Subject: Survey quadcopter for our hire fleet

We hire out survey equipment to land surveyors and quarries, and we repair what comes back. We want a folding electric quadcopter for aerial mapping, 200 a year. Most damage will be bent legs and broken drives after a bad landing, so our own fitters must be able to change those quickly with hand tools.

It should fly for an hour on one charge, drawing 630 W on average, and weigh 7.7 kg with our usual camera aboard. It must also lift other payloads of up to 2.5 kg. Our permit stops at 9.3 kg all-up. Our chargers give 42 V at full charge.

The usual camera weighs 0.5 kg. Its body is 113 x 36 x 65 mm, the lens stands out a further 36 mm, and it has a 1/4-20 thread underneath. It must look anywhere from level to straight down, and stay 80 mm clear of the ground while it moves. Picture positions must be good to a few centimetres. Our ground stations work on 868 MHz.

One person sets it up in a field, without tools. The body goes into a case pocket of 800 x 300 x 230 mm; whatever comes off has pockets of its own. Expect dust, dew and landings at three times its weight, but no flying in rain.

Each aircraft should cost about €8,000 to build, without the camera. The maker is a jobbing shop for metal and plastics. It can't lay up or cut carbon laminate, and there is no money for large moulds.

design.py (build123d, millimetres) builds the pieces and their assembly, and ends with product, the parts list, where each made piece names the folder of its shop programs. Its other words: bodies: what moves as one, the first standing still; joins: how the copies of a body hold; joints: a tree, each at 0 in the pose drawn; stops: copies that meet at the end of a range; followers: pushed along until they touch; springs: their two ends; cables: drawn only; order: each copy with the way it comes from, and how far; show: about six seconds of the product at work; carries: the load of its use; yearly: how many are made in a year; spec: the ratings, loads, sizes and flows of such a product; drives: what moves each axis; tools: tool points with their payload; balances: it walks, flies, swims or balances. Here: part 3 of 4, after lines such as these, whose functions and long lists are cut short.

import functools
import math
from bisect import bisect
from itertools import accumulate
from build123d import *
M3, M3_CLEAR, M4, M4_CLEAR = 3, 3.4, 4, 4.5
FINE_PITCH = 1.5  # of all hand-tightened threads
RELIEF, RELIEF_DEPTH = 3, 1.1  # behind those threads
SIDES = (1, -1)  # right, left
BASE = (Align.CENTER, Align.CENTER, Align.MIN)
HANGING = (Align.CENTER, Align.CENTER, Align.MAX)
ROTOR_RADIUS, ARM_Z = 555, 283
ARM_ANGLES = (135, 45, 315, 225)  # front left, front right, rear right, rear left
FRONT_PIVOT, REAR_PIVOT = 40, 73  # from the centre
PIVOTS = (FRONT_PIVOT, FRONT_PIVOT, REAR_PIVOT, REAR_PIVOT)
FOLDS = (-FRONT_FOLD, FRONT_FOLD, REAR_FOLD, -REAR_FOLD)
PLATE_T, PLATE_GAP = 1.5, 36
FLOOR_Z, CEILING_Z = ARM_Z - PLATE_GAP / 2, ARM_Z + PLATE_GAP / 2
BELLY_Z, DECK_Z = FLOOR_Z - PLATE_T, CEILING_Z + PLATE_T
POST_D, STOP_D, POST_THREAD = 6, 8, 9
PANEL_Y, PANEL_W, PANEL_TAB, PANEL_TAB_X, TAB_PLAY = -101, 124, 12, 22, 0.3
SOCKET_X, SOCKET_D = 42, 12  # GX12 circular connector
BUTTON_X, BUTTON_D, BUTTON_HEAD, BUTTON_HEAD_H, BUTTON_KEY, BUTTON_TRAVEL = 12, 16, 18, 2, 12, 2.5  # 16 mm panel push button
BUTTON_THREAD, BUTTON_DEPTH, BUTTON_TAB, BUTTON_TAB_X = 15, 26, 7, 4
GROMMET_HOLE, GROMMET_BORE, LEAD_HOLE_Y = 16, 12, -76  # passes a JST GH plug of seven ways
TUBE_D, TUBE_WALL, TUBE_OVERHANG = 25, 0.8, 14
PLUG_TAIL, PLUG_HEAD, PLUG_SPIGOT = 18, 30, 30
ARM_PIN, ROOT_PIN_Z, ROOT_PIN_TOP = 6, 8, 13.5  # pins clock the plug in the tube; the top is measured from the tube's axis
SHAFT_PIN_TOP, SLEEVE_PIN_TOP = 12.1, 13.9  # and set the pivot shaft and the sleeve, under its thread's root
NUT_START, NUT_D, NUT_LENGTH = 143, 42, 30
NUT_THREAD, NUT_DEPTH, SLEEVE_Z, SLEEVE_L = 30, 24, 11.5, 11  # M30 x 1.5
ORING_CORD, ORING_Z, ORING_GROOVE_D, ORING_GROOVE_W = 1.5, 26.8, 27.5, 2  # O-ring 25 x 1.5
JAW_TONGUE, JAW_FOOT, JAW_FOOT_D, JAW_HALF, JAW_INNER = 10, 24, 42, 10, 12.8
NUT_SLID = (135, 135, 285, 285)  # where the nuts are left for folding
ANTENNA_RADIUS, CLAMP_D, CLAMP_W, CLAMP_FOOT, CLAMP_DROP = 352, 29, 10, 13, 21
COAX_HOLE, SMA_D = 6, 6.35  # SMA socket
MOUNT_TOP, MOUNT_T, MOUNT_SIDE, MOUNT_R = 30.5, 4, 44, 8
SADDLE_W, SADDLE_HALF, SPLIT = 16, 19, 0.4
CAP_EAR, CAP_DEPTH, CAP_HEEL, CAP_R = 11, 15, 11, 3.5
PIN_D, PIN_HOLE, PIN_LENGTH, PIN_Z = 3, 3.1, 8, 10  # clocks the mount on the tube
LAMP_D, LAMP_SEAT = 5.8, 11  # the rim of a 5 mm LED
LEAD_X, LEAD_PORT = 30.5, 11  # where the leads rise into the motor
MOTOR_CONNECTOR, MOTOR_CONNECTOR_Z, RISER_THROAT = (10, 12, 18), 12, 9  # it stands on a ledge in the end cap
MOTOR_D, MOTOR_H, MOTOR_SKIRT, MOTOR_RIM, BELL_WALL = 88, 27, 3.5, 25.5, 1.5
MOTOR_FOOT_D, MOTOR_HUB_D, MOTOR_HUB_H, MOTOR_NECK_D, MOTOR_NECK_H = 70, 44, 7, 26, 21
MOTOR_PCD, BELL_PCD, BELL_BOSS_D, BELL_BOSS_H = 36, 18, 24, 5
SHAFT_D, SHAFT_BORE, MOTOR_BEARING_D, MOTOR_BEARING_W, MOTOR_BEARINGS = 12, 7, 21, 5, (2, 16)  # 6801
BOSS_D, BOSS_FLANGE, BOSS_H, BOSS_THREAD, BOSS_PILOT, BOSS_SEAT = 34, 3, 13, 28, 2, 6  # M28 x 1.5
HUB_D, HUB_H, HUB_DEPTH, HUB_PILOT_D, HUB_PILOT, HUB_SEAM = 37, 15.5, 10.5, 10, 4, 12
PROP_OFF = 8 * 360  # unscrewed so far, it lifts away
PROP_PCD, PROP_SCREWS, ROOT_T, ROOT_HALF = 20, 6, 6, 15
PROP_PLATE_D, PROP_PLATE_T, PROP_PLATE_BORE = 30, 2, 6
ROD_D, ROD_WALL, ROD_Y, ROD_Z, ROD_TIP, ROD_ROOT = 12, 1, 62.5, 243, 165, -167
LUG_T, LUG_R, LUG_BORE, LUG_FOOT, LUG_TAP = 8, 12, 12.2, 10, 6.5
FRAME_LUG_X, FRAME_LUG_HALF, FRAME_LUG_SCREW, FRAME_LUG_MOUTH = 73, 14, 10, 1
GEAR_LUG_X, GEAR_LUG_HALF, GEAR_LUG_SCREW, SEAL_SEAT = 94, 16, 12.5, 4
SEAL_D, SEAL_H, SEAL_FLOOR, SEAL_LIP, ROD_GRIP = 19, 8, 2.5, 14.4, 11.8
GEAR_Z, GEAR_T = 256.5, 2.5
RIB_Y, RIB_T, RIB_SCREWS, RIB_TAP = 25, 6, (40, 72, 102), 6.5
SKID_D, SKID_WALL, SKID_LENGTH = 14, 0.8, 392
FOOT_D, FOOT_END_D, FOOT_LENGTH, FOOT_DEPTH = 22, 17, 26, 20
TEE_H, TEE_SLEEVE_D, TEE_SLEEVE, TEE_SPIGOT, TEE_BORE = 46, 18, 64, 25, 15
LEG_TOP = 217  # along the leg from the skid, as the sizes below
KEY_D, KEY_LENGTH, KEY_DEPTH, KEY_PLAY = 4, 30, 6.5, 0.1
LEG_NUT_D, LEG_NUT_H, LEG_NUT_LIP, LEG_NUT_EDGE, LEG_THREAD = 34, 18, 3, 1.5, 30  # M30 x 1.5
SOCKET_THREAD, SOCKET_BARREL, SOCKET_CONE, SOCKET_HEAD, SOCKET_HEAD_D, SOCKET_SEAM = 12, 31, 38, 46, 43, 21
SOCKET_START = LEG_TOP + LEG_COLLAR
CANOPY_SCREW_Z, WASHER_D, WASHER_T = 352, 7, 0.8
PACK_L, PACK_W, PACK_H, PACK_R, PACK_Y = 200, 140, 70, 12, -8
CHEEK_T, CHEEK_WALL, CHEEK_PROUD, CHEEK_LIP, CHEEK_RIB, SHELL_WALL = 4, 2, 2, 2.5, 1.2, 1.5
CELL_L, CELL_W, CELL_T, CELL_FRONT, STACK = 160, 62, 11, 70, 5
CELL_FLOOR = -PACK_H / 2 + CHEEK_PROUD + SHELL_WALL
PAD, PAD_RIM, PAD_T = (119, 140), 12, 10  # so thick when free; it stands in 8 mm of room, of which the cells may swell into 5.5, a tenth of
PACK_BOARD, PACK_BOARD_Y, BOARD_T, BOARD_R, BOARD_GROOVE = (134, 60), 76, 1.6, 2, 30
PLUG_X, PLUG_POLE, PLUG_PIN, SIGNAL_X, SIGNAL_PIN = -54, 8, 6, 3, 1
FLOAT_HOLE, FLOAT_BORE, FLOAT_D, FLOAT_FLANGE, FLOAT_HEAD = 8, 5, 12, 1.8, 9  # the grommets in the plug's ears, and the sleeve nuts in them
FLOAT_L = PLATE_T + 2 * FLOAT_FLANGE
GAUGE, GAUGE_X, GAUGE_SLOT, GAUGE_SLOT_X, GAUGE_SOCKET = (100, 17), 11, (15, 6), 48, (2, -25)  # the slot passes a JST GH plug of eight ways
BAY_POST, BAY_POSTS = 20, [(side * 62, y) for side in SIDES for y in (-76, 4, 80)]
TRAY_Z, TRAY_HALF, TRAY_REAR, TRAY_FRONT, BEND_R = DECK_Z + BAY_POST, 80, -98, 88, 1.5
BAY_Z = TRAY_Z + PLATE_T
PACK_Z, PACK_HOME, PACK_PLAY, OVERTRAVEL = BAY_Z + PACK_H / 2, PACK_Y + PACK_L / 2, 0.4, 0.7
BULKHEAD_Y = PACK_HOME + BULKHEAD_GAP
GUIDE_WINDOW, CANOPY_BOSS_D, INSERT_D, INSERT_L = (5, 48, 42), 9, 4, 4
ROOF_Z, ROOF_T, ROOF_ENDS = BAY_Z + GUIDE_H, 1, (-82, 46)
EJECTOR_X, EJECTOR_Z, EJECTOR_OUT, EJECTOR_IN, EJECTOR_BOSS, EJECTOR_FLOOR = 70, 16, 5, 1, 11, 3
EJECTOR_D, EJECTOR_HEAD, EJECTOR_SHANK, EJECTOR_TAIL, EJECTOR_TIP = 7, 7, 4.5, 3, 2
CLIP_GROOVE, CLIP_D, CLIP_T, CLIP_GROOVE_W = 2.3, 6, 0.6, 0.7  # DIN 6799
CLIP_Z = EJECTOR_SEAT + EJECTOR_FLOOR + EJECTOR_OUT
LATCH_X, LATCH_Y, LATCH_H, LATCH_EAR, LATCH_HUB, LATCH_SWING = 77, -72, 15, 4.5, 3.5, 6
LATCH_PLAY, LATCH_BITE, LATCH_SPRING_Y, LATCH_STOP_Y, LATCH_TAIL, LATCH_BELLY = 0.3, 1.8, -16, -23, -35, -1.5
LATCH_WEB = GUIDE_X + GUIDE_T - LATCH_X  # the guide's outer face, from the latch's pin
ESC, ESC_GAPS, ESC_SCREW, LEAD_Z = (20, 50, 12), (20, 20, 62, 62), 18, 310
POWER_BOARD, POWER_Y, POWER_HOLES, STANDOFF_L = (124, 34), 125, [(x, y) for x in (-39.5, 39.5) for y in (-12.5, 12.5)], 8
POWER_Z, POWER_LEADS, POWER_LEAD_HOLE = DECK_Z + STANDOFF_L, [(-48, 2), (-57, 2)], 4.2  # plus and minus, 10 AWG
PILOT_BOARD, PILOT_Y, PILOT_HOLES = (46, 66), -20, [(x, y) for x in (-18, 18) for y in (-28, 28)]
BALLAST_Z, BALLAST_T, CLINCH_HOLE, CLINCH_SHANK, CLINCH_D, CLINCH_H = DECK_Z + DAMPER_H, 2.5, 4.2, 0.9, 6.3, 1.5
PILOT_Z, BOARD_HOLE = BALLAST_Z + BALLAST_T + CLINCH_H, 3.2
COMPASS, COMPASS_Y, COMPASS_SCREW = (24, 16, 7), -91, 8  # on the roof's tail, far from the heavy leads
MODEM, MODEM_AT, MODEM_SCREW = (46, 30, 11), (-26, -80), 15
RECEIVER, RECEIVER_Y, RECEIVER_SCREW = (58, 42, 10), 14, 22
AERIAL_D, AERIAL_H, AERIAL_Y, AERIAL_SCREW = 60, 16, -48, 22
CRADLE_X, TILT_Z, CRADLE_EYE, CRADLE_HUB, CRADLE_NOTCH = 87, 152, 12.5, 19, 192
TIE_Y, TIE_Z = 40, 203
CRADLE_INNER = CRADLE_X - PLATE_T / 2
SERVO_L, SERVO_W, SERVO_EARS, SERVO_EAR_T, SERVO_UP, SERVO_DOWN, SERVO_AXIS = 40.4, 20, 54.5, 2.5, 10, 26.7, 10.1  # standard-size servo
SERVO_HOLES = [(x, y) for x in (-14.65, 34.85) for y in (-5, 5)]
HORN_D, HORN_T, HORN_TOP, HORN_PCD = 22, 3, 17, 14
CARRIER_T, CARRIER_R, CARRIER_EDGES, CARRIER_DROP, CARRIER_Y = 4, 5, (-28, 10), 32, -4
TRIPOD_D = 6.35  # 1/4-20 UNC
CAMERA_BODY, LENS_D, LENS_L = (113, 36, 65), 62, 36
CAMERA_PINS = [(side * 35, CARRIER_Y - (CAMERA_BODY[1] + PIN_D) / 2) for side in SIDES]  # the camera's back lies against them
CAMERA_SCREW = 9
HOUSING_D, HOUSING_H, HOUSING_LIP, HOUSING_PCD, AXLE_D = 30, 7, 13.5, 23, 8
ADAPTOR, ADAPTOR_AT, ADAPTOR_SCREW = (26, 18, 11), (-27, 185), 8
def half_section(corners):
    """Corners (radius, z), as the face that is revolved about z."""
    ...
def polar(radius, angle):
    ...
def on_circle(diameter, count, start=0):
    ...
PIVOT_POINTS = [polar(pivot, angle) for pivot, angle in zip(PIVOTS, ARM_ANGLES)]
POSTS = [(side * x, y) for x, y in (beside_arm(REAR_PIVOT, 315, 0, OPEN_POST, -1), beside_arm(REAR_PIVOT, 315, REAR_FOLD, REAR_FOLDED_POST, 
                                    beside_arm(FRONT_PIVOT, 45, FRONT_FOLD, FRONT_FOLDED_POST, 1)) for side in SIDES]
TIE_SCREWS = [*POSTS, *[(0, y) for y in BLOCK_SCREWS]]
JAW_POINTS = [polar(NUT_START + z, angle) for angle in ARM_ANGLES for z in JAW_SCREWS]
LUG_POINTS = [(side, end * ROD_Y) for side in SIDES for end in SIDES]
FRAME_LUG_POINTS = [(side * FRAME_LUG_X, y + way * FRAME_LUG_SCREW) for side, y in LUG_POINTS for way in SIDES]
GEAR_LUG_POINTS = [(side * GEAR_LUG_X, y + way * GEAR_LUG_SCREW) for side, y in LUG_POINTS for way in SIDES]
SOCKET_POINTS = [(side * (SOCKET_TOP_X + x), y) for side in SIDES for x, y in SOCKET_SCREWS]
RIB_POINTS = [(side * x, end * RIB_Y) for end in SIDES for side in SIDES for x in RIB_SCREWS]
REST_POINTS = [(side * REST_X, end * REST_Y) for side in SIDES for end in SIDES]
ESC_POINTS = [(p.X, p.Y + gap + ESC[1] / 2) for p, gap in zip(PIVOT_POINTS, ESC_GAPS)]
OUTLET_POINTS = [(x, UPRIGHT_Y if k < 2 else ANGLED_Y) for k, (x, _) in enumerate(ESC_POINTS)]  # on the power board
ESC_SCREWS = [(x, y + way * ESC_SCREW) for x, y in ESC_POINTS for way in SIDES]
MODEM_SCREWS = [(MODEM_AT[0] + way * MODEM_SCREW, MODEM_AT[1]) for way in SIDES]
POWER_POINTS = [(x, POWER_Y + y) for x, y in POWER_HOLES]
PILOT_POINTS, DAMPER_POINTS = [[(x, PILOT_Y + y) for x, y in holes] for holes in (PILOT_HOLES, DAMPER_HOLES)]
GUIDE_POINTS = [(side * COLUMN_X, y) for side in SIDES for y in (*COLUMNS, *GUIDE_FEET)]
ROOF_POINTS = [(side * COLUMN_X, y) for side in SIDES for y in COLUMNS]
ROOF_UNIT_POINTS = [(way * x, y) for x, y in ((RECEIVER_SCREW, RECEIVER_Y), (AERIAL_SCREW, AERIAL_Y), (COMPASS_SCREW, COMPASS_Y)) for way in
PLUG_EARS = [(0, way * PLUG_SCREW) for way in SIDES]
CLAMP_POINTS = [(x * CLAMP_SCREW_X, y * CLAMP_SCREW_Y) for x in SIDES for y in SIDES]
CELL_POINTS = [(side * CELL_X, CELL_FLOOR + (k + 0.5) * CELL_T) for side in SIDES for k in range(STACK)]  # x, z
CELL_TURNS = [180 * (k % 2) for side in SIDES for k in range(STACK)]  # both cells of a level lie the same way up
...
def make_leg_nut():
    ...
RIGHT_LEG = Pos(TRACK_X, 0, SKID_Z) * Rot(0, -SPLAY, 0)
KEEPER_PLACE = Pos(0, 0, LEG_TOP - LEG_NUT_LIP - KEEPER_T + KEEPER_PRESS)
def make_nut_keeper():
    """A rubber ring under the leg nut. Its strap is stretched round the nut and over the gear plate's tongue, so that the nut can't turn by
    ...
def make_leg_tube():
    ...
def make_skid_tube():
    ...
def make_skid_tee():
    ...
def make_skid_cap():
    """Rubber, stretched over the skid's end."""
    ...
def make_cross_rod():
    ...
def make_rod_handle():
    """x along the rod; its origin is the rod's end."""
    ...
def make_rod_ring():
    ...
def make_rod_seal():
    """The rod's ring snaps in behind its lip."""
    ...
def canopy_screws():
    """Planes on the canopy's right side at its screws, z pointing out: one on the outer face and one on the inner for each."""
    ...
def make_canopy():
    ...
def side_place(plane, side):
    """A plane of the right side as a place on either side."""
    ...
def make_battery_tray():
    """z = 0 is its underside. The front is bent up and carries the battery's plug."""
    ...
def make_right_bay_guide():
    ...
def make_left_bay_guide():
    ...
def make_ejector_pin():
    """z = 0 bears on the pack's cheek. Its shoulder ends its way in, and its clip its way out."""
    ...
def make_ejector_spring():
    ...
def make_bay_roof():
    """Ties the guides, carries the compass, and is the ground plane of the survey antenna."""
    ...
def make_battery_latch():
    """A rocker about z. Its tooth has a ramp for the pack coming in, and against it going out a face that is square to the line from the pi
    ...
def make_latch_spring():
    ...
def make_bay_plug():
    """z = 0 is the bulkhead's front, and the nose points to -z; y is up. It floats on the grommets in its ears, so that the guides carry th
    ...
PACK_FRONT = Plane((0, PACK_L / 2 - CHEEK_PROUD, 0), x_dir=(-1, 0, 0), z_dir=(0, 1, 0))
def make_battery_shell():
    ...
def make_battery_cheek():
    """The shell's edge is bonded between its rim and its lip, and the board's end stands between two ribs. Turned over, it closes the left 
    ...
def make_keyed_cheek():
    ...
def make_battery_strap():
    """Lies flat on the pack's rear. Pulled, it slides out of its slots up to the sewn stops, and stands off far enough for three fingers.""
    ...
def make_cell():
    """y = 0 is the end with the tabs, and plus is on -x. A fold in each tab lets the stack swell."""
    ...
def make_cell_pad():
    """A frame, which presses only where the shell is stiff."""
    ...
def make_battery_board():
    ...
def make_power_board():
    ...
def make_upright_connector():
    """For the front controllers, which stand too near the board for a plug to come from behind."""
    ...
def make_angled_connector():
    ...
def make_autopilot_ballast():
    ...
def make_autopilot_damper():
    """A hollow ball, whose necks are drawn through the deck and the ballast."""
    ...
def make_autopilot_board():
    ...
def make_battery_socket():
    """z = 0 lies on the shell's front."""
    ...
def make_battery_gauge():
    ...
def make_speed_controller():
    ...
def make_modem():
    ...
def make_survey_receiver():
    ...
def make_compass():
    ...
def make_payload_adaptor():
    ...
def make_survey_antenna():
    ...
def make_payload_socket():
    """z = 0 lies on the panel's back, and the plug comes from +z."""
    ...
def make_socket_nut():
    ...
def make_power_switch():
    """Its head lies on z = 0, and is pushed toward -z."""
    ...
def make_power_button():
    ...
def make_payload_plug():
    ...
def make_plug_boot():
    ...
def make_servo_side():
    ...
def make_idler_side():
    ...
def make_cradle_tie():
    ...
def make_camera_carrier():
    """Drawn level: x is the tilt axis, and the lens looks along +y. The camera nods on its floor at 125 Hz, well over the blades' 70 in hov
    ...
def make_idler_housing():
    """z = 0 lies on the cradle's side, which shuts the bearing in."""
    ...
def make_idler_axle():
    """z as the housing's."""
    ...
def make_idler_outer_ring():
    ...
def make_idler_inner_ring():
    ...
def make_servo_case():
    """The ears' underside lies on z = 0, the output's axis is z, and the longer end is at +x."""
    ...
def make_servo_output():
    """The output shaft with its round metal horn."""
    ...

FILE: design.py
def make_camera():
    """A full-frame compact with a fixed 35 mm lens, drawn level about the tilt axis."""
    width, depth, height = CAMERA_BODY
    with BuildPart() as camera:
        with BuildSketch(Plane.XY.offset(-CARRIER_DROP)):
            with Locations((0, CARRIER_Y)):
                RectangleRounded(width, depth, 10)
        extrude(amount=height - 4)
        chamfer(camera.edges().group_by(Axis.Z)[-1], 1.5)
        with Locations([(x, CARRIER_Y, height - 4 - CARRIER_DROP) for x in (25, 44)]):
            Cylinder(8, 4, align=BASE)  # dials
        with Locations(Plane((0, CARRIER_Y + depth / 2, -1.5), z_dir=(0, 1, 0)).location):
            Cylinder(LENS_D / 2 - 2, LENS_L, align=BASE)
            with Locations((0, 0, 8), (0, 0, 24)):
                Cylinder(LENS_D / 2 - 0.7, 9)  # aperture and focus rings
            with Locations((0, 0, LENS_L)):
                CounterSinkHole(15, 24, 4, 140)
        with Locations((0, CARRIER_Y, -CARRIER_DROP)):
            Cylinder(TRIPOD_D / 2, 6.5, align=BASE, mode=Mode.SUBTRACT)
    return camera.part


# Standard parts

@functools.cache
def screw(d, length, head_d, head_h, key, dome):
    r = head_d / 2
    head = [(r, 0.15 * head_h), (0.91 * r, 0.4 * head_h), (0.7 * r, 0.75 * head_h), (0.42 * r + 0.2, head_h)] if dome else [(r, 0.9 * head_h), (0.9 * r, head_h)]
    with BuildPart() as part:
        revolve(half_section([(0, -length), (0.38 * d, -length), (d / 2, 0.12 * d - length), (d / 2, 0), (r, 0), *head, (0, head_h)]), Axis.Z)
        with BuildSketch(Plane.XY.offset(head_h)):
            RegularPolygon(key / 2, 6, major_radius=False)
        extrude(amount=-0.6 * head_h, mode=Mode.SUBTRACT)
    return part.part


def button_screw(length):
    return screw(M3, length, 5.7, 1.65, 2, True)


def cap_screw(length):
    return screw(M3, length, 5.5, 3, 2.5, False)


def make_tapping_screw():
    with BuildPart() as part:
        revolve(half_section([(0, -9.5), (0.3, -9.5), (1.45, -7.2), (1.45, 0), (2.75, 0), (2.75, 1.4), (1.8, 2.4), (0, 2.4)]), Axis.Z)
        with Locations((0, 0, 2.4)), PolarLocations(0, 2, angular_range=180):
            Box(2.8, 0.7, 1.4, align=HANGING, mode=Mode.SUBTRACT)
    return part.part


def nut(d, flats, height):
    with BuildPart() as part:
        with BuildSketch():
            RegularPolygon(flats / 2, 6, major_radius=False)
            Circle(d / 2, mode=Mode.SUBTRACT)
        extrude(amount=height)
    return part.part


def make_lock_nut():
    with BuildPart() as part:
        add(nut(M3, 5.5, 2.9))
        add(tube(5.4, (5.4 - M3) / 2, 4))  # holds the nylon ring
    return part.part


def pillar(diameter, length, thread):
    """Round, tapped M3 at both ends."""
    with BuildPart() as part:
        Cylinder(diameter / 2, length, align=BASE)
        Cylinder(M3 / 2, thread, align=BASE, mode=Mode.SUBTRACT)
        with Locations((0, 0, length)):
            Hole(M3 / 2, thread)
    return part.part


def dowel(d, length):
    with BuildPart() as part:
        Cylinder(d / 2, length, align=BASE)
        chamfer(part.edges().filter_by(GeomType.CIRCLE), d / 10)
    return part.part


def grommet(hole, bore, flange_d, flange):
    """The panel lies between z = 0 and -1.5."""
    with BuildPart() as part:
        revolve(half_section([(bore / 2, flange), (flange_d / 2, flange, 0.4 * flange), (flange_d / 2, 0), (hole / 2, 0), (hole / 2, -PLATE_T), (flange_d / 2, -PLATE_T),
                              (flange_d / 2, -PLATE_T - flange, 0.4 * flange), (bore / 2, -PLATE_T - flange)]), Axis.Z)
    return part.part


def make_sleeve_nut():
    with BuildPart() as part:
        add(tube(FLOAT_BORE, (FLOAT_BORE - M3) / 2, FLOAT_L))
        with BuildSketch(Plane.XY.offset(FLOAT_L)):
            Circle(FLOAT_HEAD / 2)
            RegularPolygon(1.5, 6, major_radius=False, mode=Mode.SUBTRACT)
        extrude(amount=1.5)
    return part.part


def make_clinch_nut():
    with BuildPart() as part:
        Cylinder(CLINCH_D / 2, CLINCH_H, align=BASE)
        Cylinder(CLINCH_HOLE / 2, CLINCH_SHANK, align=HANGING)
        Hole(M3 / 2)
    return part.part


def make_e_clip():
    with BuildPart() as clip:
        with BuildSketch():
            Circle(CLIP_D / 2)
            Circle(CLIP_GROOVE / 2, mode=Mode.SUBTRACT)
            Rectangle(CLIP_D, 0.85 * CLIP_GROOVE, align=(Align.MIN, Align.CENTER), mode=Mode.SUBTRACT)
        extrude(amount=CLIP_T)
    return clip.part


def make_o_ring():
    with BuildPart() as ring:
        Torus((TUBE_D + ORING_CORD) / 2, ORING_CORD / 2)
    return ring.part


def make_lamp():
    with BuildPart() as lamp:
        revolve(half_section([(0, 0), (LAMP_D / 2, 0), (LAMP_D / 2, 1), (2.5, 1), (2.5, 8.6, 2.4), (0, 8.6)]), Axis.Z)
        Box(0.5, 3, 4, align=HANGING)
    return lamp.part


def make_insert():
    with BuildPart() as insert:
        Cylinder(INSERT_D / 2, INSERT_L, align=HANGING)
        Hole(M3 / 2)
    return insert.part


# Places

FLIP = Rot(180, 0, 0)
ALONG_X = Plane.YZ.location  # lays a piece's z along x, with its y up
ARMS = [Rot(0, 0, angle) * Pos(0, 0, ARM_Z) for angle in ARM_ANGLES]
NUTS = [arm * Pos(NUT_START, 0, 0) * ALONG_X for arm in ARMS]
PLUGS = [arm * Pos(pivot, 0, 0) * ALONG_X for arm, pivot in zip(ARMS, PIVOTS)]
ARM_PINS = [[*[plug * radial(z, angle) * Pos(0, 0, top - ARM_PIN) for z, angle, top in PLUG_PINS], nut * radial(SLEEVE_Z + SLEEVE_L / 2, 0) * Pos(0, 0, SLEEVE_PIN_TOP - ARM_PIN)]
            for plug, nut in zip(PLUGS, NUTS)]
MOUNTS = [arm * Pos(ROTOR_RADIUS, 0, 0) for arm in ARMS]
MOTORS = [mount * Pos(0, 0, MOUNT_TOP) for mount in MOUNTS]
BOSSES = [motor * Pos(0, 0, MOTOR_H) for motor in MOTORS]
HUBS = [boss * Pos(0, 0, BOSS_FLANGE) * Rot(0, 0, 90) for boss in BOSSES]
PROPS = [hub * Pos(0, 0, HUB_H) for hub in HUBS]
ANTENNA = ARMS[0] * Pos(ANTENNA_RADIUS, 0, 0)
LEGS = [RIGHT_LEG, Rot(0, 0, 180) * RIGHT_LEG]
RODS = [Pos(0, end * ROD_Y, ROD_Z) for end in SIDES]
SEAL_X = -(GEAR_LUG_X + LUG_T / 2 - SEAL_SEAT)
TO_LEFT = Rot(0, 0, 180) * ALONG_X
PACK = Pos(0, PACK_Y, PACK_Z)
BAY_PLUG = Plane((PLUG_X, BULKHEAD_Y + PLATE_T, PACK_Z), x_dir=(-1, 0, 0), z_dir=(0, 1, 0)).location
LATCHES = [Pos(LATCH_X, LATCH_Y, PACK_Z), Pos(-LATCH_X, LATCH_Y, PACK_Z) * Rot(0, 180, 0)]
LATCH_PIN = 24
EJECTORS = [Plane((side * EJECTOR_X, PACK_HOME, BAY_Z + EJECTOR_Z), x_dir=(0, 0, -1), z_dir=(0, 1, 0)).location for side in SIDES]
OUTLETS = [Pos(x, POWER_Y + y, POWER_Z + BOARD_T) for x, y in OUTLET_POINTS]
SWITCH = Plane.XZ.offset(-PANEL_Y).location * Pos(BUTTON_X, ARM_Z)
PANEL_SOCKET = Plane.XZ.offset(-PANEL_Y - PLATE_T).location * Pos(SOCKET_X, ARM_Z)
RIGHT_SIDE, LEFT_SIDE = Pos(CRADLE_INNER, 0, TILT_Z), Pos(-CRADLE_INNER, 0, TILT_Z)
SERVO = RIGHT_SIDE * Plane((0, 0, 0), x_dir=(0, 0, -1), z_dir=(-1, 0, 0)).location
ADAPTOR_PLACE = Plane((CRADLE_INNER, *ADAPTOR_AT), x_dir=(0, 0, -1), z_dir=(-1, 0, 0)).location
IDLER = LEFT_SIDE * ALONG_X
CAMERA = Pos(0, 0, TILT_Z) * Rot(-90, 0, 0)  # looking straight down


def from_above(points, z):
    return [Pos(*tuple(p)[:2], z) for p in points]


def from_below(points, z):
    return [place * FLIP for place in from_above(points, z)]


if __name__ == "__main__":
    front_tube, rear_tube, plug, bush, arm_nut, o_ring, jaw = make_front_arm_tube(), make_rear_arm_tube(), make_arm_plug(), make_pivot_bush(), make_arm_nut(), make_o_ring(), make_lock_jaw()
    shaft, sleeve, mount, mount_cap, end_cap, lamp = make_pivot_shaft(), make_arm_sleeve(), make_motor_mount(), make_mount_cap(), make_arm_end_cap(), make_lamp()
    motor_base, stator, winding, motor_bearing, bell, magnets = make_motor_base(), make_motor_stator(), make_motor_winding(), make_motor_bearing(), make_motor_bell(), make_motor_magnets()
    left_boss, right_boss, left_hub, right_hub, prop_plate = make_left_hand_boss(), make_right_hand_boss(), make_left_hand_hub(), make_right_hand_hub(), make_prop_plate()
    flux_ring, clockwise, anticlockwise = make_motor_flux_ring(), make_clockwise_propeller(), make_anticlockwise_propeller()
    frame_lug, gear_lug, socket, spigot, leg_nut, keeper = make_frame_lug(), make_gear_lug(), make_leg_socket(), make_leg_spigot(), make_leg_nut(), make_nut_keeper()
    leg_tube, tee, skid, skid_cap = make_leg_tube(), make_skid_tee(), make_skid_tube(), make_skid_cap()
    rod, handle, rod_ring, seal, tie = make_cross_rod(), make_rod_handle(), make_rod_ring(), make_rod_seal(), make_cradle_tie()
    latch, latch_spring, cell, controller, rib, rest = make_battery_latch(), make_latch_spring(), make_cell(), make_speed_controller(), make_gear_rib(), make_frame_rest()
    ejector, ejector_spring, clip, sleeve_nut, clinch_nut = make_ejector_pin(), make_ejector_spring(), make_e_clip(), make_sleeve_nut(), make_clinch_nut()
    motor_connector, upright_connector, angled_connector = make_motor_connector(), make_upright_connector(), make_angled_connector()
    frame_post, bay_post, damper = pillar(STOP_D, PLATE_GAP, POST_THREAD), pillar(POST_D, BAY_POST, POST_THREAD), make_autopilot_damper()
    standoff, insert, tapping_screw, servo_nut = tube(POST_D, (POST_D - M3) / 2, STANDOFF_L), make_insert(), make_tapping_screw(), make_lock_nut()

    mount_pin, arm_pin, key_pin, latch_pin = dowel(PIN_D, PIN_LENGTH), dowel(PIN_D, ARM_PIN), dowel(KEY_D, KEY_LENGTH), dowel(PIN_D, LATCH_PIN)
    wide_grommet, plug_grommet = grommet(GROMMET_HOLE, GROMMET_BORE, 21, 2), grommet(FLOAT_HOLE, FLOAT_BORE, FLOAT_D, FLOAT_FLANGE)
    motor_screw, washer = screw(M4, 10, 7.6, 2.2, 2.5, True), tube(WASHER_D, (WASHER_D - M3) / 2, WASHER_T)
    assembly = Compound(children=[
        Pos(0, 0, BELLY_Z) * make_bottom_plate(),  # Bottom plate-1
        Pos(0, 0, CEILING_Z) * make_top_plate(),  # Top plate-1
        Plane.XZ.offset(-PANEL_Y - PLATE_T).location * Pos(0, ARM_Z) * make_rear_panel(),  # Rear panel-1
        Pos(0, 0, FLOOR_Z) * make_centre_block(),  # Centre block-1
        *[place * frame_post for place in from_above(POSTS, FLOOR_Z)],  # Frame post
        *[place * button_screw(8) for place in from_below(TIE_SCREWS, BELLY_Z) + from_above(TIE_SCREWS, DECK_Z)],  # Frame screw
        *[place * Rot(0, 0, turn) * jaw for turn in (180, 0) for place in NUTS],  # Lock jaw
        *[place * button_screw(6) for place in from_below(JAW_POINTS, BELLY_Z) + from_above(JAW_POINTS, DECK_Z)],  # Jaw screw
        *[Pos(side * FRAME_LUG_X - LUG_T / 2, y, ROD_Z) * ALONG_X * frame_lug for side, y in LUG_POINTS],  # Frame lug
        *[place * button_screw(6) for place in from_above(FRAME_LUG_POINTS, FLOOR_Z)],  # Frame lug screw
        *[place * bush for place in from_above(PIVOT_POINTS, FLOOR_Z) + from_below(PIVOT_POINTS, CEILING_Z)],  # Pivot bush
        *[arm * Pos(pivot, 0, 0) * shaft for arm, pivot in zip(ARMS, PIVOTS)],  # Pivot shaft
        *[place * plug for place in PLUGS],  # Arm plug
        *[arm * Pos(FRONT_PIVOT + PLUG_HEAD, 0, 0) * ALONG_X * front_tube for arm in ARMS[:2]],  # Front arm tube
        *[arm * Pos(REAR_PIVOT + PLUG_HEAD, 0, 0) * ALONG_X * rear_tube for arm in ARMS[2:]],  # Rear arm tube
        *[place * Pos(0, 0, SLEEVE_Z) * sleeve for place in NUTS],  # Arm sleeve
        *[place * arm_pin for places in ARM_PINS for place in places],  # Arm pin
        *[place * arm_nut for place in NUTS],  # Arm nut
        *[place * Pos(0, 0, ORING_Z) * o_ring for place in NUTS],  # Nut O-ring
        *[place * mount for place in MOUNTS],  # Motor mount
        *[place * Pos(0, 0, PIN_Z) * mount_pin for place in MOUNTS],  # Mount pin
        *[place * mount_cap for place in MOUNTS],  # Mount cap
        *[place * at * cap_screw(16) for place in MOUNTS for at in from_below(CLAMP_POINTS, -CAP_EAR)],  # Clamp screw
        *[place * end_cap for place in MOUNTS],  # Arm end cap
        *[place * LAMP_PLACE * lamp for place in MOUNTS],  # Position lamp
        *[place * Pos(LEAD_X, 0, MOTOR_CONNECTOR_Z) * motor_connector for place in MOUNTS],  # Motor connector
        ANTENNA * ALONG_X * make_antenna_clamp(),  # Antenna clamp-1
        ANTENNA * Pos(0, 0, -CLAMP_DROP) * make_antenna_socket(),  # Antenna socket-1
        ANTENNA * Pos(0, 0, -CLAMP_DROP - 2) * make_whip_antenna(),  # Whip antenna-1
        *[place * motor_base for place in MOTORS],  # Motor base
        *[place * stator for place in MOTORS],  # Motor stator
        *[place * winding for place in MOTORS],  # Motor winding
        *[place * Pos(0, 0, z) * motor_bearing for place in MOTORS for z in MOTOR_BEARINGS],  # Motor bearing
        *[place * bell for place in MOTORS],  # Motor bell
        *[place * flux_ring for place in MOTORS],  # Motor flux ring
        *[place * magnets for place in MOTORS],  # Motor magnets
        *[place * at * motor_screw for place in MOTORS for at in from_below(on_circle(MOTOR_PCD, 4, 45), -MOUNT_T)],  # Motor screw
        *[place * left_boss for place in BOSSES[::2]],  # Left-hand boss
        *[place * right_boss for place in BOSSES[1::2]],  # Right-hand boss
        *[place * at * cap_screw(10) for place in BOSSES for at in from_above(on_circle(BELL_PCD, 4, 45), BOSS_SEAT)],  # Boss screw
        *[place * left_hub for place in HUBS[::2]],  # Left-hand hub
        *[place * right_hub for place in HUBS[1::2]],  # Right-hand hub
        *[place * clockwise for place in PROPS[::2]],  # Clockwise propeller
        *[place * anticlockwise for place in PROPS[1::2]],  # Anticlockwise propeller
        *[place * Pos(0, 0, ROOT_T) * prop_plate for place in PROPS],  # Prop plate
        *[place * at * button_screw(12) for place in PROPS for at in from_above(on_circle(PROP_PCD, PROP_SCREWS), ROOT_T + PROP_PLATE_T)],  # Prop screw
        Pos(0, 0, GEAR_Z) * make_gear_plate(),  # Gear plate-1
        *[Pos(side * (GEAR_LUG_X - LUG_T / 2), y, ROD_Z) * (ALONG_X if side > 0 else TO_LEFT) * gear_lug for side, y in LUG_POINTS],  # Gear lug
        *[Plane.XZ.offset(end * RIB_Y - RIB_T / 2).location * Pos(0, GEAR_Z) * rib for end in SIDES],  # Gear rib
        *[place * button_screw(8) for place in from_above(GEAR_LUG_POINTS + SOCKET_POINTS + RIB_POINTS, GEAR_Z + GEAR_T)],  # Gear screw
        *[place * rest for place in from_below(REST_POINTS, GEAR_Z + GEAR_T)],  # Frame rest
        *[leg * Pos(0, 0, SOCKET_START) * socket for leg in LEGS],  # Leg socket
        *[leg * Pos(0, KEY_LENGTH / 2, SOCKET_START + KEY_Z) * Rot(90, 0, 0) * key_pin for leg in LEGS],  # Key pin
        *[leg * Pos(0, 0, LEG_TOP) * spigot for leg in LEGS],  # Leg spigot
        *[leg * Pos(0, 0, LEG_TOP - LEG_NUT_LIP) * leg_nut for leg in LEGS],  # Leg nut
        *[leg * KEEPER_PLACE * keeper for leg in LEGS],  # Nut keeper
        *[leg * Pos(0, 0, TEE_H) * leg_tube for leg in LEGS],  # Leg tube
        *[leg * tee for leg in LEGS],  # Skid tee
        *[leg * Pos(0, SKID_LENGTH / 2, 0) * Rot(90, 0, 0) * skid for leg in LEGS],  # Skid tube
        *[leg * Rot(90 * end, 0, 0) * Pos(0, 0, SKID_LENGTH / 2 - FOOT_DEPTH) * skid_cap for leg in LEGS for end in SIDES],  # Skid cap
        *[place * Pos(ROD_ROOT, 0, 0) * ALONG_X * rod for place in RODS],  # Cross rod
        *[place * Pos(ROD_ROOT, 0, 0) * handle for place in RODS],  # Rod handle
        *[place * Pos(SEAL_X - SEAL_FLOOR, 0, 0) * TO_LEFT * rod_ring for place in RODS],  # Rod ring
        *[place * Pos(SEAL_X, 0, 0) * TO_LEFT * seal for place in RODS],  # Rod seal
        *[place * controller for place in from_above(ESC_POINTS, DECK_Z)],  # Speed controller
        Pos(*MODEM_AT, DECK_Z) * make_modem(),  # Modem-1
        *[place * button_screw(6) for place in from_below(ESC_SCREWS + MODEM_SCREWS + BAY_POSTS, CEILING_Z)],  # Deck screw
        *[place * standoff for place in from_above(POWER_POINTS, DECK_Z)],  # Board standoff
        Pos(0, POWER_Y, POWER_Z) * make_power_board(),  # Power board-1
        *[place * upright_connector for place in OUTLETS[:2]],  # Upright connector
        *[place * angled_connector for place in OUTLETS[2:]],  # Angled connector
        *[place * button_screw(5) for place in from_below(POWER_POINTS, CEILING_Z) + from_above(POWER_POINTS, POWER_Z + BOARD_T)],  # Board screw
        *[place * damper for place in from_above(DAMPER_POINTS, DECK_Z)],  # Autopilot damper
        Pos(0, PILOT_Y, BALLAST_Z) * make_autopilot_ballast(),  # Autopilot ballast-1
        *[place * clinch_nut for place in from_above(PILOT_POINTS, BALLAST_Z + BALLAST_T)],  # Ballast nut
        Pos(0, PILOT_Y, PILOT_Z) * make_autopilot_board(),  # Autopilot board-1
        *[place * button_screw(4) for place in from_above(PILOT_POINTS, PILOT_Z + BOARD_T)],  # Damper screw
        Pos(SOCKET_X, LEAD_HOLE_Y, DECK_Z) * wide_grommet,  # Lead grommet-1
        SWITCH * make_power_switch(),  # Power switch-1
        SWITCH * make_power_button(),  # Power button-1
        SWITCH * Pos(0, 0, -PLATE_T) * FLIP * nut(BUTTON_D, BUTTON_HEAD, 3),  # Switch nut-1
        PANEL_SOCKET * make_payload_socket(),  # Payload socket-1
        PANEL_SOCKET * Pos(0, 0, PLATE_T) * make_socket_nut(),  # Socket nut-1
        PANEL_SOCKET * make_payload_plug(),  # Payload plug-1
        PANEL_SOCKET * make_plug_boot(),  # Plug boot-1
        *[place * bay_post for place in from_above(BAY_POSTS, DECK_Z)],  # Bay post
        Pos(0, 0, TRAY_Z) * make_battery_tray(),  # Battery tray-1
        *[place * button_screw(6) for place in from_above(BAY_POSTS, BAY_Z)],  # Tray screw
        Pos(0, 0, BAY_Z) * make_right_bay_guide(),  # Right bay guide-1
        Pos(0, 0, BAY_Z) * make_left_bay_guide(),  # Left bay guide-1
        *[place * tapping_screw for place in from_below(GUIDE_POINTS, TRAY_Z) + from_above(ROOF_POINTS, ROOF_Z + ROOF_T)],  # Guide screw
        *[place * latch for place in LATCHES],  # Battery latch
        *[Pos(side * LATCH_X, LATCH_Y, PACK_Z - LATCH_PIN / 2) * latch_pin for side in SIDES],  # Latch pin
        *[place * Pos(LATCH_WEB, LATCH_SPRING_Y, 0) * ALONG_X * latch_spring for place in LATCHES],  # Latch spring
        BAY_PLUG * make_bay_plug(),  # Bay plug-1
        *[BAY_PLUG * at * plug_grommet for at in from_above(PLUG_EARS, FLOAT_FLANGE + PLATE_T)],  # Plug grommet
        *[BAY_PLUG * at * sleeve_nut for at in from_above(PLUG_EARS, 0)],  # Plug nut
        *[BAY_PLUG * at * button_screw(5) for at in from_below(PLUG_EARS, -PLATE_T)],  # Plug screw
        *[place * ejector for place in EJECTORS],  # Ejector pin
        *[place * Pos(0, 0, EJECTOR_HEAD) * ejector_spring for place in EJECTORS],  # Ejector spring
        *[place * Pos(0, 0, CLIP_Z) * clip for place in EJECTORS],  # Ejector clip
        Pos(0, 0, ROOF_Z) * make_bay_roof(),  # Bay roof-1
        Pos(0, RECEIVER_Y, ROOF_Z + ROOF_T) * make_survey_receiver(),  # Survey receiver-1
        Pos(0, AERIAL_Y, ROOF_Z + ROOF_T) * make_survey_antenna(),  # Survey antenna-1
        Pos(0, COMPASS_Y, ROOF_Z + ROOF_T) * make_compass(),  # Compass-1
        *[place * button_screw(5) for place in from_below(ROOF_UNIT_POINTS, ROOF_Z)],  # Roof screw
        Pos(0, 0, DECK_Z) * make_canopy(),  # Canopy-1
        *[Pos(0, 0, DECK_Z) * side_place(inner, side) * insert for side in SIDES for _, inner in canopy_screws()],  # Canopy insert
        *[Pos(0, 0, DECK_Z) * side_place(outer, side) * washer for side in SIDES for outer, _ in canopy_screws()],  # Canopy washer
        *[Pos(0, 0, DECK_Z) * side_place(outer, side) * Pos(0, 0, WASHER_T) * button_screw(6) for side in SIDES for outer, _ in canopy_screws()],  # Canopy screw
        PACK * make_battery_shell(),  # Battery shell-1
        PACK * Pos(PACK_W / 2 - CHEEK_T, 0, 0) * make_keyed_cheek(),  # Keyed cheek-1
        PACK * Rot(0, 180, 0) * Pos(PACK_W / 2 - CHEEK_T, 0, 0) * make_battery_cheek(),  # Battery cheek-1
        PACK * make_battery_strap(),  # Battery strap-1
        *[PACK * Pos(x, CELL_FRONT, z) * Rot(0, turn, 0) * cell for (x, z), turn in zip(CELL_POINTS, CELL_TURNS)],  # Cell
        PACK * Pos(0, CELL_FRONT - CELL_L / 2, -CELL_FLOOR - PAD_T) * make_cell_pad(),  # Cell pad-1
        PACK * Plane((0, PACK_BOARD_Y, 0), x_dir=(-1, 0, 0), z_dir=(0, 1, 0)).location * make_battery_board(),  # Battery board-1
        PACK * PACK_FRONT.location * Pos(-PLUG_X, 0) * make_battery_socket(),  # Battery socket-1
        PACK * PACK_FRONT.location * Pos(-GAUGE_X, 0) * make_battery_gauge(),  # Battery gauge-1
        RIGHT_SIDE * ALONG_X * make_servo_side(),  # Servo side-1
        LEFT_SIDE * TO_LEFT * make_idler_side(),  # Idler side-1
        *[place * Pos(side * CRADLE_X + PLATE_T / 2, 0, 0) * ALONG_X * wide_grommet for side in SIDES for place in RODS],  # Cradle grommet
        *[Pos(-CRADLE_INNER, way * TIE_Y, TIE_Z) * ALONG_X * tie for way in SIDES],  # Cradle tie
        *[Pos(side * (CRADLE_INNER + PLATE_T), way * TIE_Y, TIE_Z) * (ALONG_X if side > 0 else TO_LEFT) * button_screw(8) for side in SIDES for way in SIDES],  # Tie screw
        SERVO * make_servo_case(),  # Servo case-1
        SERVO * make_servo_output(),  # Servo output-1
        *[SERVO * at * button_screw(10) for at in from_above(SERVO_HOLES, SERVO_EAR_T)],  # Servo screw
        *[SERVO * at * servo_nut for at in from_below(SERVO_HOLES, -PLATE_T)],  # Servo nut
        ADAPTOR_PLACE * make_payload_adaptor(),  # Payload adaptor-1
        *[ADAPTOR_PLACE * at * button_screw(6) for at in from_below([(way * ADAPTOR_SCREW, 0) for way in SIDES], -PLATE_T)],  # Adaptor screw
        IDLER * make_idler_housing(),  # Idler housing-1
        *[IDLER * at * button_screw(6) for at in from_below(on_circle(HOUSING_PCD, 3, 90), -PLATE_T)],  # Housing screw
        IDLER * make_idler_outer_ring(),  # Idler outer ring-1
        IDLER * make_idler_inner_ring(),  # Idler inner ring-1
        IDLER * make_idler_axle(),  # Idler axle-1
        CAMERA * make_camera_carrier(),  # Camera carrier-1
        *[place * at * button_screw(8) for place in (SERVO, IDLER) for at in from_above(on_circle(HORN_PCD, 4), HORN_TOP + CARRIER_T)],  # Carrier screw
        *[CAMERA * at * mount_pin for at in from_above(CAMERA_PINS, -CARRIER_DROP - CARRIER_T)],  # Camera pin
        CAMERA * make_camera(),  # Camera-1
        CAMERA * Pos(0, CARRIER_Y, -CARRIER_DROP - CARRIER_T) * FLIP * screw(TRIPOD_D, CAMERA_SCREW, 11, 3.4, 4, True),  # Camera screw-1
    ])


# The product

UP, DOWN, FORE, AFT, RIGHT, LEFT = (0, 0, 1), (0, 0, -1), (0, 1, 0), (0, -1, 0), (1, 0, 0), (-1, 0, 0)
CORNERS = ("front left", "front right", "rear right", "rear left")
OUTWARD = [polar(1, angle) for angle in ARM_ANGLES]
BLACK, CARBON, NYLON, YELLOW, STEEL = "#17181a anodised aluminium", "#232426 anodised aluminium", "#232426 plastic", "#e0a818 plastic", "stainless steel"
AL6061, AL7075, AL5052 = "aluminium 6061-T6", "aluminium 7075-T6", "aluminium 5052-H32"
MOTOR, SERVO_UNIT, PAYLOAD_PLUG = "brushless outrunner motor 8110, 100 KV, 42 V, 1100 W", "digital metal-gear servo 40 x 20 with round horn, 1.9 N m at 5 V", "GX12 cable plug, 7 pins, with bend guard"
PUSH_BUTTON, WIDE_GROMMET = "panel push button 16 mm, latching, flush, 3 A", "rubber grommet for a 16 mm hole, 16 x 12, 1.5 mm panel"


def copies(piece, count=1, first=1):
    return [f"{piece}-{k}" for k in range(first, first + count)]


def share(piece, k, count=1):
    """The copies of a piece on the k-th arm or leg, counted from 0."""
    return copies(piece, count, k * count + 1)


def handed(k, clockwise, anticlockwise):
    return f"{(clockwise, anticlockwise)[k % 2]}-{k // 2 + 1}"


def arm_tube(k):
    return f"{('Front', 'Rear')[k // 2]} arm tube-{k % 2 + 1}"


def point(place, x=0, y=0, z=0):
    return (place * Pos(x, y, z)).position


def heading(place, x=0, y=0, z=1):
    return point(place, x, y, z) - place.position


def thread(male, d, pitch, start, end):
    return {"male": male, "d": d, "pitch": pitch, "from": start, "to": end}


def tapped(points, start, end, d=M3, pitch=0.5):
    return [thread(False, d, pitch, (*tuple(p)[:2], start), (*tuple(p)[:2], end)) for p in points]


def fine(male, d, start, end):
    return {"threads": [thread(male, d, FINE_PITCH, (0, 0, start), (0, 0, end))]}


def made(material, finish, *names, **more):
    return {name: {"folder": name.lower().replace(" ", "_").replace("-", "_"), "material": material, "finish": finish, **more} for name in names}


def standard(size, finish, *names):
    return {name: {"bought": size, "finish": finish} for name in names}


def unit(name, bought, material, finish, grams, **more):
    return {name: {"bought": bought, "material": material, "finish": finish, "grams": grams, **more}}


def both_ends(length, depth):
    return tapped([(0, 0)], 0, depth) + tapped([(0, 0)], length, length - depth)


PIECES = {
    **made(AL7075, CARBON, "Rear panel", "Servo side", "Idler side"),
    # Cut, drilled and sealed by the carbon's supplier: plates with fibres in four directions, tubes with 72 GPa lengthwise
    **made("carbon fibre", "#26272a paint", "Bottom plate", "Top plate", "Gear plate", "Front arm tube", "Rear arm tube", "Leg tube", "Skid tube", "Cross rod"),
    **made(AL6061, BLACK, "Centre block", "Frame lug", "Gear lug", "Gear rib", "Arm plug", "Motor mount", "Mount cap", "Prop plate", "Leg spigot", "Rod ring", "Cradle tie", "Idler housing", "Idler axle"),
    **made(AL5052, BLACK, "Battery tray", "Bay roof", "Camera carrier"),
    **made(AL7075, BLACK, "Lock jaw", "Pivot shaft", "Ejector pin"),
    **made("steel DC01", "zinc steel", "Autopilot ballast"),
    **made(AL6061, BLACK, "Arm sleeve", **fine(True, NUT_THREAD, 0, SLEEVE_L)),
    **made(AL6061, BLACK, "Arm nut", **fine(False, NUT_THREAD, JAW_TONGUE + 1, NUT_DEPTH - RELIEF)),
    **made(AL6061, BLACK, "Left-hand boss", "Right-hand boss", **fine(True, BOSS_THREAD, BOSS_FLANGE + RELIEF, BOSS_H)),
    **made(AL6061, BLACK, "Left-hand hub", "Right-hand hub", **fine(False, BOSS_THREAD, 0, HUB_DEPTH - RELIEF)),
    **made(AL6061, BLACK, "Leg socket", **fine(True, LEG_THREAD, 0, SOCKET_THREAD)),
    **made(AL6061, BLACK, "Leg nut", **fine(False, LEG_THREAD, LEG_NUT_H, LEG_NUT_LIP + RELIEF)),
    **made("phosphor bronze", "bronze", "Pivot bush"),
    **made("PA12", NYLON, "Arm end cap", "Antenna clamp", "Skid tee", "Rod handle", "Right bay guide", "Left bay guide", "Battery latch"),
    **made("ABS", NYLON, "Battery shell", "Battery cheek", "Keyed cheek"),
    **made("ASA", "#ff5200 gloss paint", "Canopy"),
    **made("rubber EPDM", "black rubber", "Skid cap"),
    **made("rubber EPDM", "#d8401c rubber", "Rod seal", "Nut keeper"),
    **made("foam", "dark grey foam", "Cell pad"),
    **made("stainless steel 304", STEEL, "Latch spring", "Ejector spring"),
    **made("FR4", "green", "Power board", "Autopilot board", "Battery board"),
    **standard("ISO7380 M3x4", STEEL, "Damper screw"),
    **standard("ISO7380 M3x5", STEEL, "Plug screw", "Roof screw", "Board screw"),
    **standard("ISO7380 M3x6", STEEL, "Jaw screw"),
    **standard("ISO7380 M3x6", "blackened steel", "Frame lug screw", "Deck screw", "Tray screw", "Canopy screw", "Adaptor screw", "Housing screw"),
    **standard("ISO7380 M3x8", "blackened steel", "Frame screw", "Gear screw", "Tie screw"),
    **standard("ISO7380 M3x8", STEEL, "Carrier screw"),
    **standard("ISO7380 M3x10", "blackened steel", "Servo screw"),
    **standard("ISO7380 M3x12", STEEL, "Prop screw"),
    **standard("ISO7380 M4x10", "blackened steel", "Motor screw"),
    **standard("ISO4762 M3x10", STEEL, "Boss screw"),
    **standard("ISO4762 M3x16", "blackened steel", "Clamp screw"),
    **standard("TAPPING 2.9x9.5", STEEL, "Guide screw"),
    **standard("ISO10511 M3", STEEL, "Servo nut"),
    **standard("CLINCH M3", "zinc steel", "Ballast nut"),
    **standard("DIN6799 2.3", STEEL, "Ejector clip"),
    **standard("FOOT 10x4.5", "black rubber", "Frame rest"),
    **standard("ISO2338 3x6", STEEL, "Arm pin"),
    **standard("ISO2338 3x8", STEEL, "Mount pin", "Camera pin"),
    **standard("ISO2338 3x24", STEEL, "Latch pin"),
    **standard("ISO2338 4x30", STEEL, "Key pin"),
    **standard("INSERT M3x4", "brass", "Canopy insert"),
    **standard("ORING 25x1.5", "black rubber", "Nut O-ring"),
    **standard("LED 5", "clear", "Position lamp"),
    **standard("BEARING 625", "steel", "Idler outer ring", "Idler inner ring"),
    **unit("Frame post", "round aluminium standoff M3 x 36, 8 mm across", "aluminium", BLACK, 4.5, threads=both_ends(PLATE_GAP, POST_THREAD)),
    **unit("Bay post", "round aluminium standoff M3 x 20", "aluminium", BLACK, 1.2, threads=both_ends(BAY_POST, POST_THREAD)),
    **unit("Board standoff", "round aluminium standoff M3 x 8", "aluminium", BLACK, 0.5, threads=tapped([(0, 0)], 0, STANDOFF_L)),
    **unit("Autopilot damper", "silicone damping ball 11 x 7 for 6 mm holes, 0.35 N/mm", "silicone", "blue rubber", 0.5),
    **unit("Canopy washer", "captive rubber washer 7 x 3 x 0.8", "rubber", "black rubber", 0.03),
    **unit("Lead grommet", WIDE_GROMMET, "rubber", "black rubber", 1.3),
    **unit("Cradle grommet", WIDE_GROMMET, "rubber", "black rubber", 1.3),
    **unit("Plug grommet", "rubber grommet for an 8 mm hole, 8 x 5, 1.5 mm panel", "rubber", "black rubber", 0.4),
    **unit("Plug nut", "sleeve nut M3 x 5, flat head 9, hexagon socket 3", "stainless steel", STEEL, 1.1, threads=tapped([(0, 0)], 0, FLOAT_L)),
    **unit("Motor base", MOTOR, "aluminium", BLACK, 36, threads=tapped(on_circle(MOTOR_PCD, 4, 45), 0, MOTOR_HUB_H, M4, 0.7)),
    **unit("Motor stator", MOTOR, "electrical steel", "steel", 58),
    **unit("Motor winding", MOTOR, "copper", "copper", 50),
    **unit("Motor bearing", MOTOR, "bearing steel", "steel", 6),
    **unit("Motor bell", MOTOR, "aluminium", "#0e0e10 anodised aluminium", 26, threads=tapped(on_circle(BELL_PCD, 4, 45), MOTOR_H, MOTOR_H - BELL_BOSS_H)),
    **unit("Motor flux ring", MOTOR, "mild steel", "#0e0e10 paint", 32),
    **unit("Motor magnets", MOTOR, "neodymium", "nickel", 26),
    **unit("Clockwise propeller", "carbon propeller 28 x 9.2 inch, clockwise", "carbon fibre", "#26272a paint", 88),
    **unit("Anticlockwise propeller", "carbon propeller 28 x 9.2 inch, anticlockwise", "carbon fibre", "#26272a paint", 88),
    **unit("Motor connector", "keyed bullet connector, plug and socket, 3 poles, 30 A", "PA6", YELLOW, 4),
    **unit("Upright connector", "XT30 upright board socket with cable plug, 30 A", "PA6", YELLOW, 2.5),
    **unit("Angled connector", "XT30 angled board socket with cable plug, 30 A", "PA6", YELLOW, 2.5),
    **unit("Power switch", PUSH_BUTTON, "stainless steel 304", STEEL, 13.7, threads=[thread(True, BUTTON_D, 1, (0, 0, 0), (0, 0, -BUTTON_THREAD))]),
    **unit("Power button", PUSH_BUTTON, "stainless steel 304", STEEL, 2.3),
    **unit("Switch nut", "panel nut M16 x 1", "brass", "nickel", 2.4, threads=tapped([(0, 0)], 0, 3, BUTTON_D, 1)),
    **unit("Compass", "three-axis compass module, I2C, 5 V 0.05 W", "ABS", NYLON, 6, threads=tapped([(way * COMPASS_SCREW, 0) for way in SIDES], 0, 5.5)),
    **unit("Speed controller", "brushless speed controller 50 V 40 A, freewheeling, with lamp output", "aluminium", BLACK, 28, threads=tapped([(0, way * ESC_SCREW) for way in SIDES], 0, 5.5)),
    **unit("Modem", "radio modem 868 MHz, 5 V 1 W", "aluminium", "aluminium", 22, threads=tapped([(way * MODEM_SCREW, 0) for way in SIDES], 0, 5.5)),
    **unit("Survey receiver", "dual-frequency GNSS receiver with SD card, 5 V 1.3 W", "aluminium", "aluminium", 40, threads=tapped([(way * RECEIVER_SCREW, 0) for way in SIDES], 0, 5.5)),
    **unit("Survey antenna", "dual-frequency GNSS patch antenna 60 mm", "ASA", "white plastic", 60, threads=tapped([(way * AERIAL_SCREW, 0) for way in SIDES], 0, 5.5)),
    **unit("Antenna socket", "SMA bulkhead socket on a pigtail with a 3.5 mm MMCX plug", "brass", "brass", 3, threads=[thread(True, SMA_D, 0.706, (0, 0, -2), (0, 0, -8))]),
    **unit("Whip antenna", "whip antenna 868 MHz, SMA", "TPU", NYLON, 16, threads=tapped([(0, 0)], 0, -6.5, SMA_D, 0.706)),
    **unit("Payload socket", "GX aviation connector, 12 mm panel socket, 7 pins, 125 V, 3 A", "zinc", "nickel", 5, threads=[thread(True, SOCKET_D, 1, (0, 0, 0), (0, 0, 9.5))]),
    **unit("Socket nut", "panel nut M12 x 1", "brass", "nickel", 1, threads=tapped([(0, 0)], 0, 2, SOCKET_D, 1)),
    **unit("Payload plug", PAYLOAD_PLUG, "zinc", "nickel", 8, threads=tapped([(0, 0)], 4.5, 9.5, SOCKET_D, 1)),
    **unit("Plug boot", PAYLOAD_PLUG, "TPU", NYLON, 4),
    **unit("Bay plug", "blind-mate battery plug with leads, 2 poles 60 V 100 A, 2 signal contacts", "PA6", YELLOW, 20),
    **unit("Battery socket", "blind-mate battery socket, 2 poles 60 V 100 A, 2 signal contacts", "PA6", YELLOW, 18),
    **unit("Battery gauge", "membrane panel with button and five LEDs, 3.3 V", "PET", "dark grey plastic", 3),
    **unit("Battery strap", "webbing pull strap 20 mm with sewn end stops", "fabric", "black fabric", 4),

    **unit("Cell", "lithium polymer pouch cell 3.7 V 17 Ah, 6 C peak, 11 x 62 x 160, keyed tabs", "aluminium foil", "aluminium", 270),
    **unit("Servo case", SERVO_UNIT, "PA6-GF30", NYLON, 57),
    **unit("Servo output", SERVO_UNIT, "aluminium", "aluminium", 5, threads=tapped(on_circle(HORN_PCD, 4), HORN_TOP, HORN_TOP - HORN_T)),
    **unit("Payload adaptor", "camera power and trigger module, 12 V to 5 V 3 A", "ABS", NYLON, 8, threads=tapped([(way * ADAPTOR_SCREW, 0) for way in SIDES], 0, 5.5)),
    **unit("Camera", "full-frame camera 42 MP with 35 mm lens, 5 V 3 W", "magnesium", "black paint", 507,
           threads=[thread(False, TRIPOD_D, 1.27, (0, CARRIER_Y, -CARRIER_DROP), (0, CARRIER_Y, 6.5 - CARRIER_DROP))]),
    **unit("Camera screw", "camera screw 1/4-20 UNC x 9", "stainless steel", STEEL, 4, threads=[thread(True, TRIPOD_D, 1.27, (0, 0, 0), (0, 0, -CAMERA_SCREW))]),
}

# Every screw in a tapped metal hole is set with threadlocker, but for the canopy's and the camera's; no join names it
BODIES = {"frame": ["Bottom plate-1"], "power button": ["Power button-1"]}
CHEEKS, GUIDES = ("Keyed cheek-1", "Battery cheek-1"), ("Right bay guide-1", "Left bay guide-1")
ON_EACH_ARM = ("Arm plug", "Pivot shaft", "Arm sleeve", "Motor mount", "Mount pin", "Mount cap", "Arm end cap", "Position lamp", "Motor connector", "Motor base", "Motor stator", "Motor winding")
JOINS, JOINTS, STOPS, DRIVES, FOLLOWERS, SPRINGS = [], [], [], [], [], []
for k, corner in enumerate(CORNERS):
    n = k + 1
    BODIES[f"{corner} arm"] = [arm_tube(k), *[f"{piece}-{n}" for piece in ON_EACH_ARM],
                               *share("Arm pin", k, 4), *share("Clamp screw", k, 4), *share("Motor screw", k, 4), *share("Motor bearing", k, 2)]
    BODIES[f"{corner} nut"] = [f"Arm nut-{n}", f"Nut O-ring-{n}"]
    BODIES[f"{corner} rotor"] = [f"Motor bell-{n}", f"Motor flux ring-{n}", f"Motor magnets-{n}", handed(k, "Left-hand boss", "Right-hand boss"), *share("Boss screw", k, 4)]
    BODIES[f"{corner} propeller"] = [handed(k, "Left-hand hub", "Right-hand hub"), handed(k, "Clockwise propeller", "Anticlockwise propeller"), f"Prop plate-{n}", *share("Prop screw", k, PROP_SCREWS)]
    JOINS += [[f"Arm plug-{n}", arm_tube(k), "glue"], [f"Arm sleeve-{n}", arm_tube(k), "glue"], [f"Arm end cap-{n}", arm_tube(k), "glue"], [f"Position lamp-{n}", f"Arm end cap-{n}", "glue"],
              [f"Pivot shaft-{n}", f"Arm plug-{n}", "glue"], [f"Mount pin-{n}", f"Motor mount-{n}", "press"], [f"Mount cap-{n}", arm_tube(k), "clamp"],
              *[[pin, f"{piece}-{n}", "press"] for pin, piece in zip(share("Arm pin", k, 4), ["Arm plug"] * len(PLUG_PINS) + ["Arm sleeve"])]]
    hand = 1 if k % 2 else -1
    first = {f"{c} nut": slid / FINE_PITCH * 360 for c, slid in zip(CORNERS, NUT_SLID)} | {f"{c} propeller": PROP_OFF * (1 if j % 2 else -1) for j, c in enumerate(CORNERS)}
    if k > 1:
        first |= {f"{c} fold": fold for c, fold in zip(CORNERS[:2], FOLDS)}
    nut_travel = (ANTENNA_RADIUS - CLAMP_W / 2 if k == 0 else ROTOR_RADIUS - SADDLE_W / 2) - NUT_START - NUT_LENGTH
    JOINTS += [
        {"name": f"{corner} fold", "type": "hinge", "on": "frame", "moves": f"{corner} arm", "at": point(ARMS[k], PIVOTS[k]), "axis": UP, "range": sorted((0, FOLDS[k])), "after": first,
         "holds_by": [f"Arm nut-{n}", f"Lock jaw-{n}"]},
        {"name": f"{corner} nut", "type": "screw", "on": f"{corner} arm", "moves": f"{corner} nut", "at": NUTS[k].position, "axis": OUTWARD[k], "pitch": FINE_PITCH, "range": [0, nut_travel / FINE_PITCH * 360],
         "comes_out": True, "holds_by": [f"Nut O-ring-{n}", arm_tube(k)]},
        {"name": f"{corner} rotor", "type": "hinge", "on": f"{corner} arm", "moves": f"{corner} rotor", "at": MOTORS[k].position, "axis": UP},
        {"name": f"{corner} propeller", "type": "screw", "on": f"{corner} rotor", "moves": f"{corner} propeller", "at": HUBS[k].position, "axis": UP, "pitch": hand * FINE_PITCH,
         "range": sorted((0, hand * PROP_OFF)), "comes_out": True},
    ]
    opened, folded = ([f"Arm plug-{n}", "Centre block-1"], 6 - k) if k < 2 else ([arm_tube(k), f"Frame post-{k - 1}"], n)
    STOPS += [{"joint": f"{corner} fold", "at": 0, "between": opened}, {"joint": f"{corner} fold", "at": FOLDS[k], "between": [arm_tube(k), f"Frame post-{folded}"]}]
    DRIVES.append({"joint": f"{corner} rotor", "by": [f"Motor stator-{n}", f"Motor magnets-{n}"], "rated": 1.2, "peak": 2, "speed": 3500 * 6, "brake": False})
BODIES["front left arm"] += ["Antenna clamp-1", "Antenna socket-1", "Whip antenna-1"]
BODIES["camera"] = ["Camera carrier-1", "Camera-1", "Camera screw-1", "Servo output-1", "Idler axle-1", "Idler inner ring-1", *copies("Carrier screw", 8), *copies("Camera pin", 2)]
BODIES["battery"] = ["Battery shell-1", *CHEEKS, "Battery strap-1", *copies("Cell", 2 * STACK), "Cell pad-1", "Battery board-1", "Battery socket-1", "Battery gauge-1"]
BODIES["right latch"], BODIES["left latch"] = ["Battery latch-1"], ["Battery latch-2"]
JOINTS += [
    {"name": "camera tilt", "type": "hinge", "on": "frame", "moves": "camera", "at": CAMERA.position, "axis": RIGHT, "range": [0, 90]},
    {"name": "right latch", "type": "hinge", "on": "frame", "moves": "right latch", "at": LATCHES[0].position, "axis": DOWN, "range": [0, LATCH_SWING]},
    {"name": "left latch", "type": "hinge", "on": "frame", "moves": "left latch", "at": LATCHES[1].position, "axis": UP, "range": [0, LATCH_SWING]},
    {"name": "battery", "type": "slide", "on": "frame", "moves": "battery", "at": PACK.position, "axis": AFT, "range": [-OVERTRAVEL, PACK_L], "comes_out": True,
     "after": {"right latch": LATCH_SWING, "left latch": LATCH_SWING}, "holds_by": ["Battery latch-1", CHEEKS[0]]},
    {"name": "power button", "type": "slide", "on": "frame", "moves": "power button", "at": SWITCH.position, "axis": FORE, "range": [0, BUTTON_TRAVEL]},
]
DRIVES.append({"joint": "camera tilt", "by": ["Servo case-1", "Servo output-1"], "rated": 0.7, "peak": 1.9, "speed": 375, "brake": False})
JOINS += [["Antenna clamp-1", "Front arm tube-1", "glue"], ["Antenna socket-1", "Antenna clamp-1", "glue"], ["Idler inner ring-1", "Idler axle-1", "glue"],
          ["Battery socket-1", "Battery shell-1", "glue"], ["Battery socket-1", "Battery board-1", "solder"], ["Battery gauge-1", "Battery shell-1", "glue"], ["Cell pad-1", f"Cell-{STACK}", "glue"],
          *[[cell, "Battery board-1", "solder"] for cell in copies("Cell", 2 * STACK)],
          *[[outlet, "Power board-1", "solder"] for outlet in copies("Upright connector", 2) + copies("Angled connector", 2)],
          *[[name, "Autopilot ballast-1", "press"] for name in copies("Ballast nut", 4)], *[[pin, "Camera carrier-1", "press"] for pin in copies("Camera pin", 2)],
          *[[pad, "Gear plate-1", "glue"] for pad in copies("Frame rest", 4)]]
# Adhesive film makes one block of the cells, which is bonded to the shell's floor.
JOINS += [*[[f"Cell-{n}", f"Cell-{n + 1}", "glue"] for n in range(1, 2 * STACK) if n != STACK], *[[f"Cell-{n}", f"Cell-{n + STACK}", "glue"] for n in range(1, STACK + 1)],
          *[[f"Cell-{n}", "Battery shell-1", "glue"] for n in (1, STACK + 1)]]
STOPS.append({"joint": "battery", "at": -OVERTRAVEL, "between": [CHEEKS[0], GUIDES[0]]})
